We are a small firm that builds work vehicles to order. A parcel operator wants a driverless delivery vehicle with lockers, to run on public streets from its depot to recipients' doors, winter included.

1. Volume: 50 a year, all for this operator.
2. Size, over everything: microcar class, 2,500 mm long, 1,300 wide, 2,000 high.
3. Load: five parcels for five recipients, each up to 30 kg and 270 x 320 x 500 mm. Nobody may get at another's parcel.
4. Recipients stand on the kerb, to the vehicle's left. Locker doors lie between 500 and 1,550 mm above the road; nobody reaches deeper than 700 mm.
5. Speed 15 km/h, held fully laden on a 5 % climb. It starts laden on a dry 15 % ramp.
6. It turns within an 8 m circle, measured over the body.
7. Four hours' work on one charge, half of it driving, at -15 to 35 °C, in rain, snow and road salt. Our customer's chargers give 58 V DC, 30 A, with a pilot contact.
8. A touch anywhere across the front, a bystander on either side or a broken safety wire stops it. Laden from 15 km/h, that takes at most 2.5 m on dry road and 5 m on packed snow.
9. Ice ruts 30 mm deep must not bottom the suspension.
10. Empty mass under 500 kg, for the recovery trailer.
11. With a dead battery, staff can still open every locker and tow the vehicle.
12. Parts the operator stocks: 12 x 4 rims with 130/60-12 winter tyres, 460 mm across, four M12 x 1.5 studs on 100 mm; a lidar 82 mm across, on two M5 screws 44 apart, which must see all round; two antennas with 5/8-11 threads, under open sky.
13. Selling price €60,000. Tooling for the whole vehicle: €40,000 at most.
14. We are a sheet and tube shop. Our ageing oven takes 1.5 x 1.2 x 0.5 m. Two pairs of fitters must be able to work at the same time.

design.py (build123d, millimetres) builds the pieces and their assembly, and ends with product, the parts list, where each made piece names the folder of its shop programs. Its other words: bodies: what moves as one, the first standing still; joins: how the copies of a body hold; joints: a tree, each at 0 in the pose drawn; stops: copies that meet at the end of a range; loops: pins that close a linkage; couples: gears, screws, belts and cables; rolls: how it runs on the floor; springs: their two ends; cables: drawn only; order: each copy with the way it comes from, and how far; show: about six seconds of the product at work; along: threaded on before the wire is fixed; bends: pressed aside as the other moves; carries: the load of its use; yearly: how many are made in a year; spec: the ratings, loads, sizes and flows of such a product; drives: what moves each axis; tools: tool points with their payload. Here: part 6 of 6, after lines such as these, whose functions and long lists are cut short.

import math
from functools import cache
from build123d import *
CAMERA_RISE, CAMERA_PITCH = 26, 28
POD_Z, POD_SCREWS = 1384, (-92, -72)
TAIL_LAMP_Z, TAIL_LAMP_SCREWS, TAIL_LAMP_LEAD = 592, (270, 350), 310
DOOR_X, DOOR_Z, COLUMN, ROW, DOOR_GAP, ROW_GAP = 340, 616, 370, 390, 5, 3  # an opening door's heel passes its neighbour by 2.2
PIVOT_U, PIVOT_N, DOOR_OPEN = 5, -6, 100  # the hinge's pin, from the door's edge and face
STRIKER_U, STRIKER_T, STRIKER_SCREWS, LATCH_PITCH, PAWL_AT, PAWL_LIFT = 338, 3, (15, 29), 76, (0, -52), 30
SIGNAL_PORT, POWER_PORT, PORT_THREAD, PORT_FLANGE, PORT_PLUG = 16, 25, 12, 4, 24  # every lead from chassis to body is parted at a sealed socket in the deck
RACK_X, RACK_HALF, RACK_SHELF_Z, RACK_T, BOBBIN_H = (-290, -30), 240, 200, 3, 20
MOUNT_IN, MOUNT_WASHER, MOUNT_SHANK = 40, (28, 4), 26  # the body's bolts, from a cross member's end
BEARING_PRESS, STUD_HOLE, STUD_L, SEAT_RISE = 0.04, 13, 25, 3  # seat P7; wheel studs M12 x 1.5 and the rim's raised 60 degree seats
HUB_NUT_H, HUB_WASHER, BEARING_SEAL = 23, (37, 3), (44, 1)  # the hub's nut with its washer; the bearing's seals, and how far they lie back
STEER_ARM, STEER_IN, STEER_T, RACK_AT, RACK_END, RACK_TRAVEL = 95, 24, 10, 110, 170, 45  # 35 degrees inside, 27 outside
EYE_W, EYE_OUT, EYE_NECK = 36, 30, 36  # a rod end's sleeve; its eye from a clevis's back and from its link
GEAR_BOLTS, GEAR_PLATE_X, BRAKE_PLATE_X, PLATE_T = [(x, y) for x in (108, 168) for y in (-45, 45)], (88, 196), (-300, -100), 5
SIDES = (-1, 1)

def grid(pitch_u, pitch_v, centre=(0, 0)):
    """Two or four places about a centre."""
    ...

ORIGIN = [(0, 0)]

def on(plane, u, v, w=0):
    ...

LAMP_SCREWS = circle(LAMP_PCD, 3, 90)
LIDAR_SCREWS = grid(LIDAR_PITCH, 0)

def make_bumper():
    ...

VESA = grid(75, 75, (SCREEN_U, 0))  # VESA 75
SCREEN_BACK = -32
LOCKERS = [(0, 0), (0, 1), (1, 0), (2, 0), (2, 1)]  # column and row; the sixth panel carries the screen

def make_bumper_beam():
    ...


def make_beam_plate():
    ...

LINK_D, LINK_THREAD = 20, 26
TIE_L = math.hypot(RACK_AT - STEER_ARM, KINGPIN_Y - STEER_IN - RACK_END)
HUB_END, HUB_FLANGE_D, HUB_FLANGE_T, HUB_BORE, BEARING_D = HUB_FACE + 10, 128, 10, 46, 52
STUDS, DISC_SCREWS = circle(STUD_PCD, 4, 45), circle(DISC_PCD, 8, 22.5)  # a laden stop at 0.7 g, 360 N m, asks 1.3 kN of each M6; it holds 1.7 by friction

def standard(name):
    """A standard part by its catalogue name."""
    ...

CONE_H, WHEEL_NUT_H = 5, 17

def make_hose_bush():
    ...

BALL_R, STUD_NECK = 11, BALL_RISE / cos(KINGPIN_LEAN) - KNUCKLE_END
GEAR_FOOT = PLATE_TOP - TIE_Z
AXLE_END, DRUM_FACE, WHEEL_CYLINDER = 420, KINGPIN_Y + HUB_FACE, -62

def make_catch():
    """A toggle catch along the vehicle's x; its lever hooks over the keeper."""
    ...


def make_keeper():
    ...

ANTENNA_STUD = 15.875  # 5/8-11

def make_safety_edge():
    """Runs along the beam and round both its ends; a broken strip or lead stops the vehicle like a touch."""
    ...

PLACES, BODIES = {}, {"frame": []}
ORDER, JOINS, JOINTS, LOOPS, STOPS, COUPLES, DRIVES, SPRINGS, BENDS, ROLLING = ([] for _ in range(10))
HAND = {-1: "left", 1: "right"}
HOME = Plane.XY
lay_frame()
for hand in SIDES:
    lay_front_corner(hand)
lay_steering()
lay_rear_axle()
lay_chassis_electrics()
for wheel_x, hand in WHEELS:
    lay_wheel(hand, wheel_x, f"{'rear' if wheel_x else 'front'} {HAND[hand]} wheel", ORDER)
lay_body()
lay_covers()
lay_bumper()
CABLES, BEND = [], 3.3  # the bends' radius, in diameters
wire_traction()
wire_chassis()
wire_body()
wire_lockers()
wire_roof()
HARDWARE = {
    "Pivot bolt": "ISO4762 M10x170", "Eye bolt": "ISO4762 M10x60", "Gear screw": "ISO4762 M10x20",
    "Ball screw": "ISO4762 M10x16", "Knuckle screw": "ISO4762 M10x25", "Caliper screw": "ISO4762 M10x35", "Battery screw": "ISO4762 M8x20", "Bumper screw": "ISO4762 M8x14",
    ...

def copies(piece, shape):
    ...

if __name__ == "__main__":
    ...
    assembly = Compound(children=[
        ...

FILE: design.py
        *copies("Catch", make_catch()),  # Catch
        *copies("Keeper", make_keeper()),  # Keeper
        *copies("Rivet", standard(HARDWARE["Rivet"])),  # Rivet
        *copies("Bumper beam", make_bumper_beam()),  # Bumper beam
        *copies("Beam plate", make_beam_plate()),  # Beam plate
        *copies("Hose bush", make_hose_bush()),  # Hose bush
        *copies("Safety edge", make_safety_edge()),  # Safety edge
        *copies("Bumper", make_bumper()),  # Bumper
        *copies("Bumper screw", standard(HARDWARE["Bumper screw"])),  # Bumper screw
    ])

TURQUOISE, GREY, BLACK, CHASSIS, INSIDE = "#2fbccb paint", "#c9cdd2 paint", "#08090c paint", "#24262a paint", "aluminium"
STEEL, SHEET, PROFILE = "mild steel S235", "aluminium 5052-H32", "aluminium 6063-T6"


def made(material, finish, *pieces):
    return {piece: {"folder": piece.lower().replace(" ", "_"), "material": material, "finish": finish} for piece in pieces}


def bought(unit, *parts):
    """The parts of one bought unit: piece, material, finish, grams and, if it has any, its threads."""
    return {piece: {"bought": unit, "material": material, "finish": finish, "grams": grams, **({"threads": sum(threads, [])} if threads else {})} for piece, material, finish, grams, *threads in parts}


def threads(d, centres, w0, w1, plane=HOME, male=False, pitch=None):
    pitch = pitch or {3: 0.5, 4: 0.7, 5: 0.8, 6: 1, 8: 1.25, 10: 1.5, 12: 1.75, 16: 2, 20: 2.5}[d]
    return [{"male": male, "d": d, "pitch": pitch, "from": on(plane, u, v, w0), "to": on(plane, u, v, w1)} for u, v in centres]


def coil_over(kind, spring_grams):
    return [(f"{kind} damper", "steel", "blackened steel", 900), (f"{kind} spring", "spring steel", "#c0281e paint", spring_grams), (f"{kind} damper ball", "steel", "steel", 40)]


PIECES = {
    **made("ASA", BLACK, "Nose", "Nose cap", "Pillar"),
    **made("ASA", TURQUOISE, "Roof", "Tail"),
    **made("ASA", GREY, "Lower front", "Lower rear", "Skirt left", "Skirt right", "Wheel cover"),
    **made("ASA", "black plastic", "Inlet frame", "Hatch frame", "Nose ledge", "Seam strip", "Eave strip", "Tail strip", "Nose rib", "Tail rib"),
    **made("PP", "black plastic", "Liner"),
    **made(SHEET, TURQUOISE, "Side panel", "Header", "Lintel", "Right wall", "Recess", "Recess cheek", "Door", "Screen door", "Hatch"),
    **made("PA12", GREY, "Lamp bucket", "Camera pocket"),
    **made("PA12", "#1b1c1f paint", "Camera bezel"),
    **made("PA12", "#2c2e32 paint", "Camera guard"),
    **made("PA12", "#a9d3d8 paint", "Pedestal drum"),
    **made("PA12", "#e4e8ee paint", "Pedestal cone"),
    **made("foam", "#1d1f23 rubber", "Bumper"),
    # body
    **made(SHEET, INSIDE, "Deck", "Bulkhead", "Partition", "Shelf", "Cell back", "Foot plate", "Roof plate", "Roof cleat", "Door rib", "Screen rib", "Cover bracket", "Tail bracket", "Rack", "Rack shelf"),
    **made(PROFILE, INSIDE, "Hoop", "Cage rail", "Roof beam", "Door post", "Cell rail", "Jamb", "Mount block", "Latch duct"),
    **made("stainless steel 304", "stainless steel", "Striker", "Screen bracket", "Cam keeper"),
    **made("foam", "black rubber", "Door seal", "Hinge seal", "Nose seal", "Hatch seal"),
    **made("ABS", "black plastic", "End pad", "Middle pad"),
    **made("FR4", "green plastic", "Lock board", "Stop board"),
    # chassis
    **made(STEEL, CHASSIS, "Low rail", "Low member", "End member", "Frame post", "Hanger", "Tray", "Cable tray", "Cable bar", "Gear plate", "Brake plate", "Rail plate", "Stay",
           "Front stay", "Rear stay", "Tow eye", "Pivot bracket", "Clevis", "Bumper beam", "Beam plate", "Pivot tube", "Axle plate", "Rod lug"),
    **made("structural steel S355", CHASSIS, "High rail", "Middle member", "Damper member", "Lower wishbone", "Upper wishbone", "Steering arm", "Arm foot"),
    **made("structural steel S355", "zinc steel", "Pivot sleeve"),
    **made("steel C45", "zinc steel", "Knuckle", "Hub", "Trailing link", "Lateral rod"),
    **made("alloy steel 42CrMo4", "zinc steel", "Stub axle"),
    # what holds the liners' legs and the spats
    **made(PROFILE, INSIDE, "Liner stay"),
    **made("ASA", "black plastic", "Spat ledge"),
    # bought
    **{piece: {"bought": name} for piece, name in HARDWARE.items()},
    **bought("sealed double-row wheel bearing DAC 25 x 52 x 37", ("Bearing inner ring", "steel", "steel", 110), ("Bearing outer ring", "steel", "steel", 200)),
    "Circlip": {"bought": "circlip DIN 472 52 x 2", "material": "spring steel", "finish": "blackened steel", "grams": 9, "flexible": True},
    **bought("hardened dowel sleeve 14 x 10.5 x 12", ("Caliper dowel", "steel", "blackened steel", 6)),
    **bought("flanged suspension bush 16 x 24 x 30", ("Bush", "acetal", "black plastic", 14)),
    **bought("press-in wheel stud M12 x 1.5 x 35 with knurl 13, class 10.9", ("Wheel stud", "steel", "zinc steel", 40, threads(12, ORIGIN, -HUB_FLANGE_T, -HUB_FLANGE_T - STUD_L, male=True, pitch=1.5))),
    **bought("wheel nut M12 x 1.5 with 60 degree cone", ("Wheel nut", "steel", "zinc steel", 22, threads(12, ORIGIN, 0, WHEEL_NUT_H, pitch=1.5))),
    **bought("all-metal lock nut M20, class 10, with captive hardened washer 37 x 3", ("Lock nut M20", "steel", "zinc steel", 90, threads(20, ORIGIN, HUB_WASHER[1], HUB_NUT_H))),
    **bought("hardened washer DIN 6340 17 x 35 x 5", ("Stub washer", "steel", "zinc steel", 29)),
    **bought("socket screw M10 x 30, class 8.8, with captive hardened washer 28 x 4", ("Body bolt", "steel", "zinc steel", 46, threads(10, ORIGIN, 0, -MOUNT_SHANK, male=True))),
    **bought("steel spacer 17 x 30 x 3, zinc flake coated", ("Mount spacer", "steel", "zinc steel", 11)),
    **bought("weld-on locating pin 12 x 24 with conical nose", ("Pilot pin", STEEL, CHASSIS, 15)),
    **bought("compression spring 1 x 9 x 13, 3 active coils, ground ends", ("Aiming spring", "stainless spring steel 301", "stainless steel", 0.8)),
    **bought("elastic polyurethane adhesive, bead 18 x 5 x 1400", ("Roof bead", "rubber", "black rubber", 150)),
    **bought("elastic polyurethane adhesive, bead 18 x 5 x 820", ("Wall bead", "rubber", "black rubber", 88)),
    **bought("pull knob M10 with Bowden cable", ("Release pull", "steel", "#c4141e plastic", 45, threads(10, ORIGIN, 0, -18, male=True))),
    **bought("hub dust cap 52", ("Hub cap", "rubber NBR", "black rubber", 12)),
    **bought("anti-vibration mount 25 x 20 with M6 studs", ("Bobbin", "rubber NR", "black rubber", 22, threads(6, ORIGIN, 0, -14, male=True), threads(6, ORIGIN, BOBBIN_H, BOBBIN_H + 14, male=True))),
    **bought("ratchet hand lever with switch contact, sheath stop and Bowden cable", ("Lever case", "steel", "zinc steel", 380), ("Release lever", "steel", "#d8b021 plastic", 320)),
    **bought("bonnet slam latch with switch contact and release cable", ("Nose latch", "zinc", "zinc steel", 150), ("Nose bolt", "steel", "steel", 13)),
    **bought("striker pin M6 for a bonnet latch", ("Nose pin", "steel", "zinc steel", 18, threads(6, ORIGIN, 0, -9, male=True))),
    **bought("bulkhead connector M16 with two keyed plugs, 8 poles and screen, 4 A, IP67", ("Signal socket", "brass", "nickel", 50, threads(SIGNAL_PORT, ORIGIN, 0, PORT_THREAD, male=True, pitch=1.5))),
    **bought("bulkhead connector M25 with two keyed plugs, 2 poles, 50 A, IP67", ("Power socket", "brass", "nickel", 130, threads(POWER_PORT, ORIGIN, 0, PORT_THREAD, male=True, pitch=1.5))),
    **bought("panel nut M16 x 1.5", ("Signal socket nut", "brass", "nickel", 8, threads(SIGNAL_PORT, ORIGIN, 0, 5, pitch=1.5))),
    **bought("panel nut M25 x 1.5", ("Power socket nut", "brass", "nickel", 12, threads(POWER_PORT, ORIGIN, 0, 5, pitch=1.5))),
    **bought("cable bush 20 x 2", ("Wire bush", "rubber EPDM", "black rubber", 0.6)),
    **bought("cable bush 10 x 3 with membrane", ("Deck bush", "rubber EPDM", "black rubber", 0.3)),
    **bought("cable bush 16 x 7", ("Roof bush", "rubber EPDM", "black rubber", 0.7)),
    **bought("cable bush 14 x 40", ("Hose bush", "rubber EPDM", "black rubber", 2.4)),
    **bought("adhesive cable clip 24 x 24 with its tie", ("Cable clip", "PA6", "black plastic", 2)),
    **bought("flanged sleeve 6.4 x 11 x 3, flange 22", ("Cover sleeve", "stainless steel 304", "stainless steel", 6)),
    **bought("large washer ISO 7093 6.4 x 18", ("Cover washer", "stainless steel 304", "stainless steel", 2.8)),
    **bought("wheel 12 x 4, PCD 100 with cone seats, with winter tyre 130/60-12", ("Rim", "steel", "#b9bcc0 paint", 4800), ("Tyre", "rubber NR", "black rubber", 3700)),
    **bought("wheel trim spring clip ring", ("Cover clip", "stainless spring steel 301", "stainless steel", 100)),
    **bought("brake disc 190 x 4, bore 58 H8", ("Brake disc", "stainless steel 420", "steel", 745)),
    **bought("hydraulic brake caliper, radial mount M10, with wheel speed sensor", ("Caliper", "aluminium", "dark grey paint", 900)),
    **bought("suspension ball joint M12, bolt-on, 25 degrees each way", ("Ball housing", "steel", "zinc steel", 220), ("Lower ball housing", "steel", "zinc steel", 285),
             ("Ball stud", "steel", "steel", 75, threads(12, ORIGIN, STUD_NECK, STUD_NECK + 15, male=True))),
    **bought("rod end M12, bore 10", ("Rod end", "steel", "zinc steel", 85, threads(12, ORIGIN, 20, EYE_NECK + 20, Plane.YZ, True)), ("Rod end ball", "steel", "steel", 40)),
    **bought("high-misalignment rod end M12, bore 10", ("Tie rod end", "steel", "zinc steel", 85, threads(12, ORIGIN, 20, EYE_NECK + 20, Plane.YZ, True)), ("Tie rod end ball", "steel", "steel", 55)),
    **bought("coil-over damper 305 with spherical eyes", *coil_over("Front", 840), *coil_over("Rear", 665), ("Damper rod", "steel", "chrome", 520),
             ("Bump stop", "rubber NR", "black rubber", 13), ("Helper spring", "spring steel", "blackened steel", 160),
             ("Packed spring", "spring steel", "#c0281e paint", 840), ("Packing ring", "steel", "zinc steel", 63)),
    **bought("electric steering gear: motor 12 V 300 W, worm reducer 18:1, rack and tie rods, angle sensor",
             ("Steering housing", "aluminium", "aluminium", 1700, threads(10, [(x - RACK_AT, y) for x, y in GEAR_BOLTS], GEAR_FOOT, GEAR_FOOT + 20)),
             ("Steering rack", "steel", "steel", 1250), ("Steering pinion", "steel", "steel", 650), ("Steering motor", "steel", "black paint", 1900), ("Steering rotor", "steel", "copper", 1000),
             ("Bellows", "rubber CR", "black rubber", 35), ("Tie rod", "steel", "zinc steel", 150, threads(12, ORIGIN, TIE_L - EYE_NECK, TIE_L - EYE_NECK - LINK_THREAD))),
    **bought("transaxle: motor 48 V 2.5 kW, two-stage gearbox 18:1, differential, drum brakes, spring-applied brake with cable release, encoder",
             ("Gear case", "aluminium", "aluminium", 3500), ("Input pinion", "steel", "steel", 240), ("Countershaft", "steel", "steel", 1400), ("Differential", "steel", "steel", 3200),
             ("Gear bearing", "steel", "steel", 65), ("Cage bearing", "steel", "steel", 170), ("Axle bearing", "steel", "steel", 130), ("Axle seal", "rubber NBR", "black rubber", 15),
             ("Left axle tube", STEEL, CHASSIS, 2100), ("Right axle tube", STEEL, CHASSIS, 2650),
             *[(shaft, "steel", "steel", grams, threads(12, STUDS, DRUM_FACE, DRUM_FACE + STUD_L, male=True, pitch=1.5)) for shaft, grams in (("Left shaft", 2800), ("Right shaft", 3250))],
             ("Brake shoes", "steel", "dark grey paint", 1500), ("Brake drum", "cast iron", "cast iron", 2000),
             ("Motor housing", "aluminium", "aluminium", 3000), ("Motor stator", "steel", "copper", 7000), ("Motor rotor", "steel", "steel", 5200),
             ("Parking brake", "steel", "blackened steel", 2800), ("Motor encoder", "PA6-GF30", "black plastic", 60)),
    **bought("concealed stainless hinge 366 with stop", ("Hinge frame leaf", "stainless steel 304", "stainless steel", 480), ("Hinge door leaf", "stainless steel 304", "stainless steel", 310)),
    **bought("locker slam latch with geared motor actuator 12 V 1 A, ejector, status switch, inside release and release cable", ("Latch case", "steel", "zinc steel", 190), ("Latch pawl", "steel", "steel", 15)),
    **bought("cam lock 16, quarter turn with detent, key retained while open", ("Key barrel", "zinc", "chrome", 50), ("Key cam", "steel", "chrome", 45)),
    **bought("touch monitor 10.4 inch 12 V 15 W, IP65", ("Screen", "aluminium", "#111216 paint", 1700, threads(4, VESA, SCREEN_BACK, SCREEN_BACK + 8)), ("Screen glass", "glass", "#47526b paint", 130)),
    **bought("toggle catch 70 with keeper", ("Catch", "stainless steel 304", "stainless steel", 32), ("Keeper", "stainless steel 304", "stainless steel", 4)),
    **bought("spinning lidar with its motor, 18 W over Ethernet (PoE+)", ("Lidar", "aluminium", "aluminium", 330, threads(5, LIDAR_SCREWS, 0, 10)), ("Lidar window", "PC", "#120d18 plastic", 38), ("Lidar rotor", "aluminium", "black plastic", 230)),
    **bought("combined GNSS and LTE antenna 138 with two coaxial leads, 5/8-11 mount", ("Antenna base", "aluminium", "dark grey paint", 260, threads(ANTENNA_STUD, ORIGIN, 0, 18, pitch=2.309)), ("Antenna dome", "ASA", "white plastic", 120)),
    **bought("hexagon bolt 5/8-11 x 1 with captive washer", ("Antenna bolt", "stainless steel 304", "stainless steel", 86, threads(ANTENNA_STUD, ORIGIN, 0, -23, male=True, pitch=2.309))),
    **bought("automotive camera 12 V 2 W", ("Camera", "aluminium", "aluminium", 130, threads(3, grid(CAMERA_PITCH, 0), 0, 8)), ("Camera lens", "glass", "#1c2a22 paint", 18)),
    **bought("side-view camera pod 12 V 2 W", ("Pod", "ASA", "black plastic", 110, threads(4, [(x, 0) for x in POD_SCREWS], 0, 10))),
    **bought("LED headlamp 122, 12 V 20 W", ("Headlamp", "aluminium", "chrome", 560, threads(5, LAMP_SCREWS, 0, 10)), ("Headlamp lens", "PC", "clear", 32)),
    **{name: piece for side in SIDES for name, piece in bought(f"LED tail, brake and turn lamp 12 V 6 W, {HAND[side]}",
       (f"Tail lamp {HAND[side]}", "acrylic", "#a3121c plastic", 220, threads(4, [(side * y, TAIL_LAMP_Z) for y in TAIL_LAMP_SCREWS], 0, 10))).items()},
    **bought("emergency stop button 22, mushroom 40, IP67", ("Stop button", "PA6", "#c4141e plastic", 32, threads(22, ORIGIN, 0, -26, male=True, pitch=1.5))),
    **bought("contact block in a sealed box with gland, IP67, two closed switch contacts 12 V 3 A, positive opening", ("Stop contact", "PA6", "black plastic", 75, threads(22, ORIGIN, 0, -25, pitch=1.5))),
    **bought("charge socket 58 V 30 A with touch-proof contacts, pilot and sprung flap", ("Inlet", "PA6-GF30", "black plastic", 190), ("Inlet flap", "ASA", GREY, 26)),
    **bought("key switch 22, off and on, IP67", ("Key switch", "zinc", "chrome", 60, threads(22, ORIGIN, 0, -26, male=True, pitch=1.5))),
    **bought("contact block in a sealed box with glands, IP67, one open switch contact 12 V 3 A", ("Key contact", "PA6", "black plastic", 75, threads(22, ORIGIN, 0, -25, pitch=1.5))),
    **bought("safety edge 16 x 16 with 8.2 kohm end resistor", ("Safety edge", "rubber EPDM", "black rubber", 277)),

    **bought("filter fan 150, 12 V 8 W, 100 m3/h, IP54", ("Filter fan", "PC-ABS", "black plastic", 330), ("Filter fan mat", "felt", "white plastic", 6)),
    **bought("exit filter 150, IP54", ("Exit filter", "PC-ABS", "black plastic", 170), ("Exit filter mat", "felt", "white plastic", 6)),
    **bought("fan 120, 12 V 3 W", ("Fan", "PBT-GF30", "black plastic", 160)),
    **bought("wire finger guard 120", ("Fan guard", "steel", "chrome", 34)),
    **bought("LiFePO4 battery 51.2 V 100 Ah, heated, with protection and thermistors", ("Battery", "steel", "#30445f paint", 54000)),
    **bought("traction inverter 48 V 150 A with precharge, IP67", ("Inverter", "aluminium", "aluminium", 2800)),
    **bought("chassis controller 12 V with steering motor driver 60 A and CAN, IP67", ("Chassis controller", "aluminium", "dark grey paint", 900)),
    **bought("sealed backup lead battery 12 V 12 Ah in its holder, with terminal fuses: 60 A, and 2 A for the key circuit", ("Backup battery", "ABS", "black plastic", 3900)),
    **bought("fuse block 12 V, IP67: 60 A for the steering, 40 A for the other outlets", ("Backup fuse", "PA6-GF30", "black plastic", 220)),
    **bought("power relay 100 A, coil 12 V, IP67", ("Main relay", "PA6-GF30", "black plastic", 280)),
    **bought("power relay 70 A, coil 12 V, IP67", ("Steering relay", "PA6-GF30", "black plastic", 280)),
    **bought("standstill safety relay 12 V 2 W for two speed sensors, two outputs of 3 A with fast release, IP67", ("Standstill relay", "PA6-GF30", "black plastic", 180)),
    **bought("two-pole relay 60 V 50 A, coil 12 V, IP67", ("Charge relay", "PA6-GF30", "black plastic", 260)),
    **bought("main contactor 200 A, coil 12 V, IP67", ("Contactor", "PA6-GF30", "black plastic", 480)),
    **bought("fuse block 58 V with minus bar, IP67: 150 A, 40 A, 30 A and 5 A", ("Fuse", "PA6-GF30", "black plastic", 320)),
    **bought("service disconnect switch 200 A with auxiliary contact, IP67", ("Service switch", "PA6-GF30", "#e0701a plastic", 380)),
    **bought("DC converter 48 V to 13.8 V, 60 A, with enable input, IP67", ("Converter", "aluminium", "aluminium", 1400)),
    **bought("electro-hydraulic brake unit 12 V, two circuits, anti-lock, hard-wired stop input, with reservoir", ("Brake unit", "aluminium", "aluminium", 4200)),
    **bought("safety relay 12 V 1 W for an 8.2 kohm edge, two channels, latching, IP67", ("Edge relay", "PA6-GF30", "black plastic", 130)),
    **bought("driving computer 12 V 120 W", ("Driving computer", "aluminium", "dark grey paint", 5600)),
    **bought("safety computer 12 V 15 W", ("Safety computer", "aluminium", "#d8b021 paint", 1000)),
    **bought("RTK receiver with inertial unit 12 V 4 W", ("Satellite receiver", "aluminium", "aluminium", 340)),
    **bought("cellular router 12 V 6 W", ("Router", "aluminium", "black paint", 300)),
    **bought("Ethernet switch 12 V 30 W with one PoE+ port of 25 W", ("Ethernet switch", "steel", "#27457a paint", 320)),
    **bought("fuse and relay distribution box 12 V 40 A", ("Power distributor", "PA6-GF30", "black plastic", 1100)),
    **bought("active speaker 12 V 10 W, IP67", ("Speaker", "ABS", "black plastic", 520)),
}

product = {
    "name": "Autonomous locker delivery vehicle",
    "yearly": 50,
    "pieces": PIECES,
    "bodies": BODIES,
    "joins": JOINS,
    "joints": JOINTS,
    "loops": LOOPS,
    "stops": STOPS,
    "couples": COUPLES,
    "drives": DRIVES,
    "springs": SPRINGS,
    "bends": BENDS,
    "rolls": {"along": [-1, 0, 0], "wheels": ROLLING, "driven_by": "rear left wheel"},
    # Rails
    #   51.2 V: everything leaves the battery by the service switch and the fuse block.
    #     150 A fuse - contactor - inverter, and back; 25 mm2.   30 A fuse - converter; 4 mm2.
    #     5 A fuse - inverter's precharge input, past the contactor; 1 mm2. The chassis controller lets the contactor close only when the inverter's capacitors are within 3 V of the pack.
    #     40 A fuse - charge relay - inlet; 6 mm2. The battery's manager closes the relay only while it reads a charger's pilot.
    #   13.8 V: the converter (60 A) and the backup battery (behind its 60 A fuse and the main relay) meet in the backup fuse block; 10 mm2 each.
    #     60 A fuse - steering relay - steering driver in the chassis controller; 10 mm2.
    #     40 A fuse - chassis controller - brake unit; 6 mm2.   40 A fuse - power distributor, which draws 24 A; 6 mm2.
    #     2 A fuse on the backup battery's terminal - key switch - service switch's auxiliary contact - main relay's coil and the converter's enable, 0.4 A; 0.5 mm2.
    #       Either switch turns the whole vehicle off.
    #   5 V, 0.1 A: on the lock board, from its regulator.
    # Drives, brakes and sensors
    #   drive motor, 140 A peak: inverter, three orange phases; its encoder: inverter, black lead.
    #   contactor coil, 1 A, the brake unit's stop input and the standstill relay's: the stop board's two relays in series, yellow leads. All three act when the voltage goes.
    #     A stop cuts the drive at once, and the brake unit, which keeps its supply, brakes all four wheels without locking them.
    #     Laden, from 15 km/h and with 0.15 s to build pressure: 1.9 m on a dry road, 4.2 m and 1.9 s on packed snow, 9.5 m and 4.4 s on ice.
    #   spring-applied brake, 2 A, and steering relay, 0.3 A: the standstill relay, which counts the front wheels' pulses; its supply and the brake's cores pass the chassis controller.
    #     It drops the brake when the wheels stand, after 5 s at the latest, or after 0.3 s if the brake unit shows no pressure; the steering only when the wheels have stood for 1 s.
    #   steering motor, 55 A peak: chassis controller, red lead; its angle sensor: chassis controller, black lead.
    #   calipers and drums: brake unit (30 A from the chassis controller), four hoses; wheel speed sensors: brake unit, black leads.
    #   both stop buttons and the bumper's edge relay: the stop board's two loops, yellow leads; the safety computer's watchdog is in both loops.
    #     It feeds each loop with test pulses of its own and reads the loop's end: a wrong pulse, or less than 9 V, opens both. Each core has an earthed screen, so a crushed lead blows the loops' fuse.
    #     The buttons latch; so does the edge relay, which the safety computer feeds, and resets on the remote operator's word.
    #   the safety computer reads the five locker doors from the lock board's bus, and the charger's pilot from the chassis CAN, which loops through the driving computer's plug;
    #     it holds its watchdog open while a locker is open, the charger is plugged in, the release lever is lifted or the nose is off, and reports that to the operator.
    #   five latches, 1 A for 0.3 s, and their status switches: lock board, four cores each. Grey Bowden cables release them, the nose and the parking brake from behind the screen.
    #   lidar, 18 W: the Ethernet switch's PoE+ port; each antenna: one coaxial lead to the satellite receiver and one to the router; four cameras, two pods, screen, speaker: driving computer, with their supply.
    #   computers, receiver, router, switch, boards, lamps and both fans: a fused outlet of the power distributor each, red leads.
    "cables": CABLES,
    "order": ORDER,
    "carries": [{"on": [f"Shelf-{3 * row + column + 1}"], "newtons": 300} for column, row in LOCKERS],
    "tools": [{"on": "Deck-1", "at": [DOOR_X + 1.5 * COLUMN, 0, DOOR_Z + ROW], "payload_kg": 150}],  # the payload lies on the five shelves
    "spec": {"grams": 420000, "volts": 51.2, "watts": 2500},
    "show": [
        {"move": {"differential": 150, "lidar": 540, "front left suspension": 3, "front right suspension": 3}, "seconds": 0.8},
        {"move": {"steering": 30, "differential": 200, "lidar": 900}, "seconds": 0.6},
        {"move": {"steering": -30, "differential": 270, "lidar": 1620}, "seconds": 1.2},
        {"move": {"steering": 0, "differential": 300, "lidar": 1980, "front left suspension": 0, "front right suspension": 0}, "seconds": 0.6},
        {"move": {"latch 2": PAWL_LIFT, "latch 4": PAWL_LIFT}, "seconds": 0.3},
        {"move": {"door 2": DOOR_OPEN, "door 4": DOOR_OPEN}, "seconds": 1.2},
        {"move": {"door 2": 0, "door 4": 0}, "seconds": 1},
        {"move": {"latch 2": 0, "latch 4": 0}, "seconds": 0.3},
    ],
}
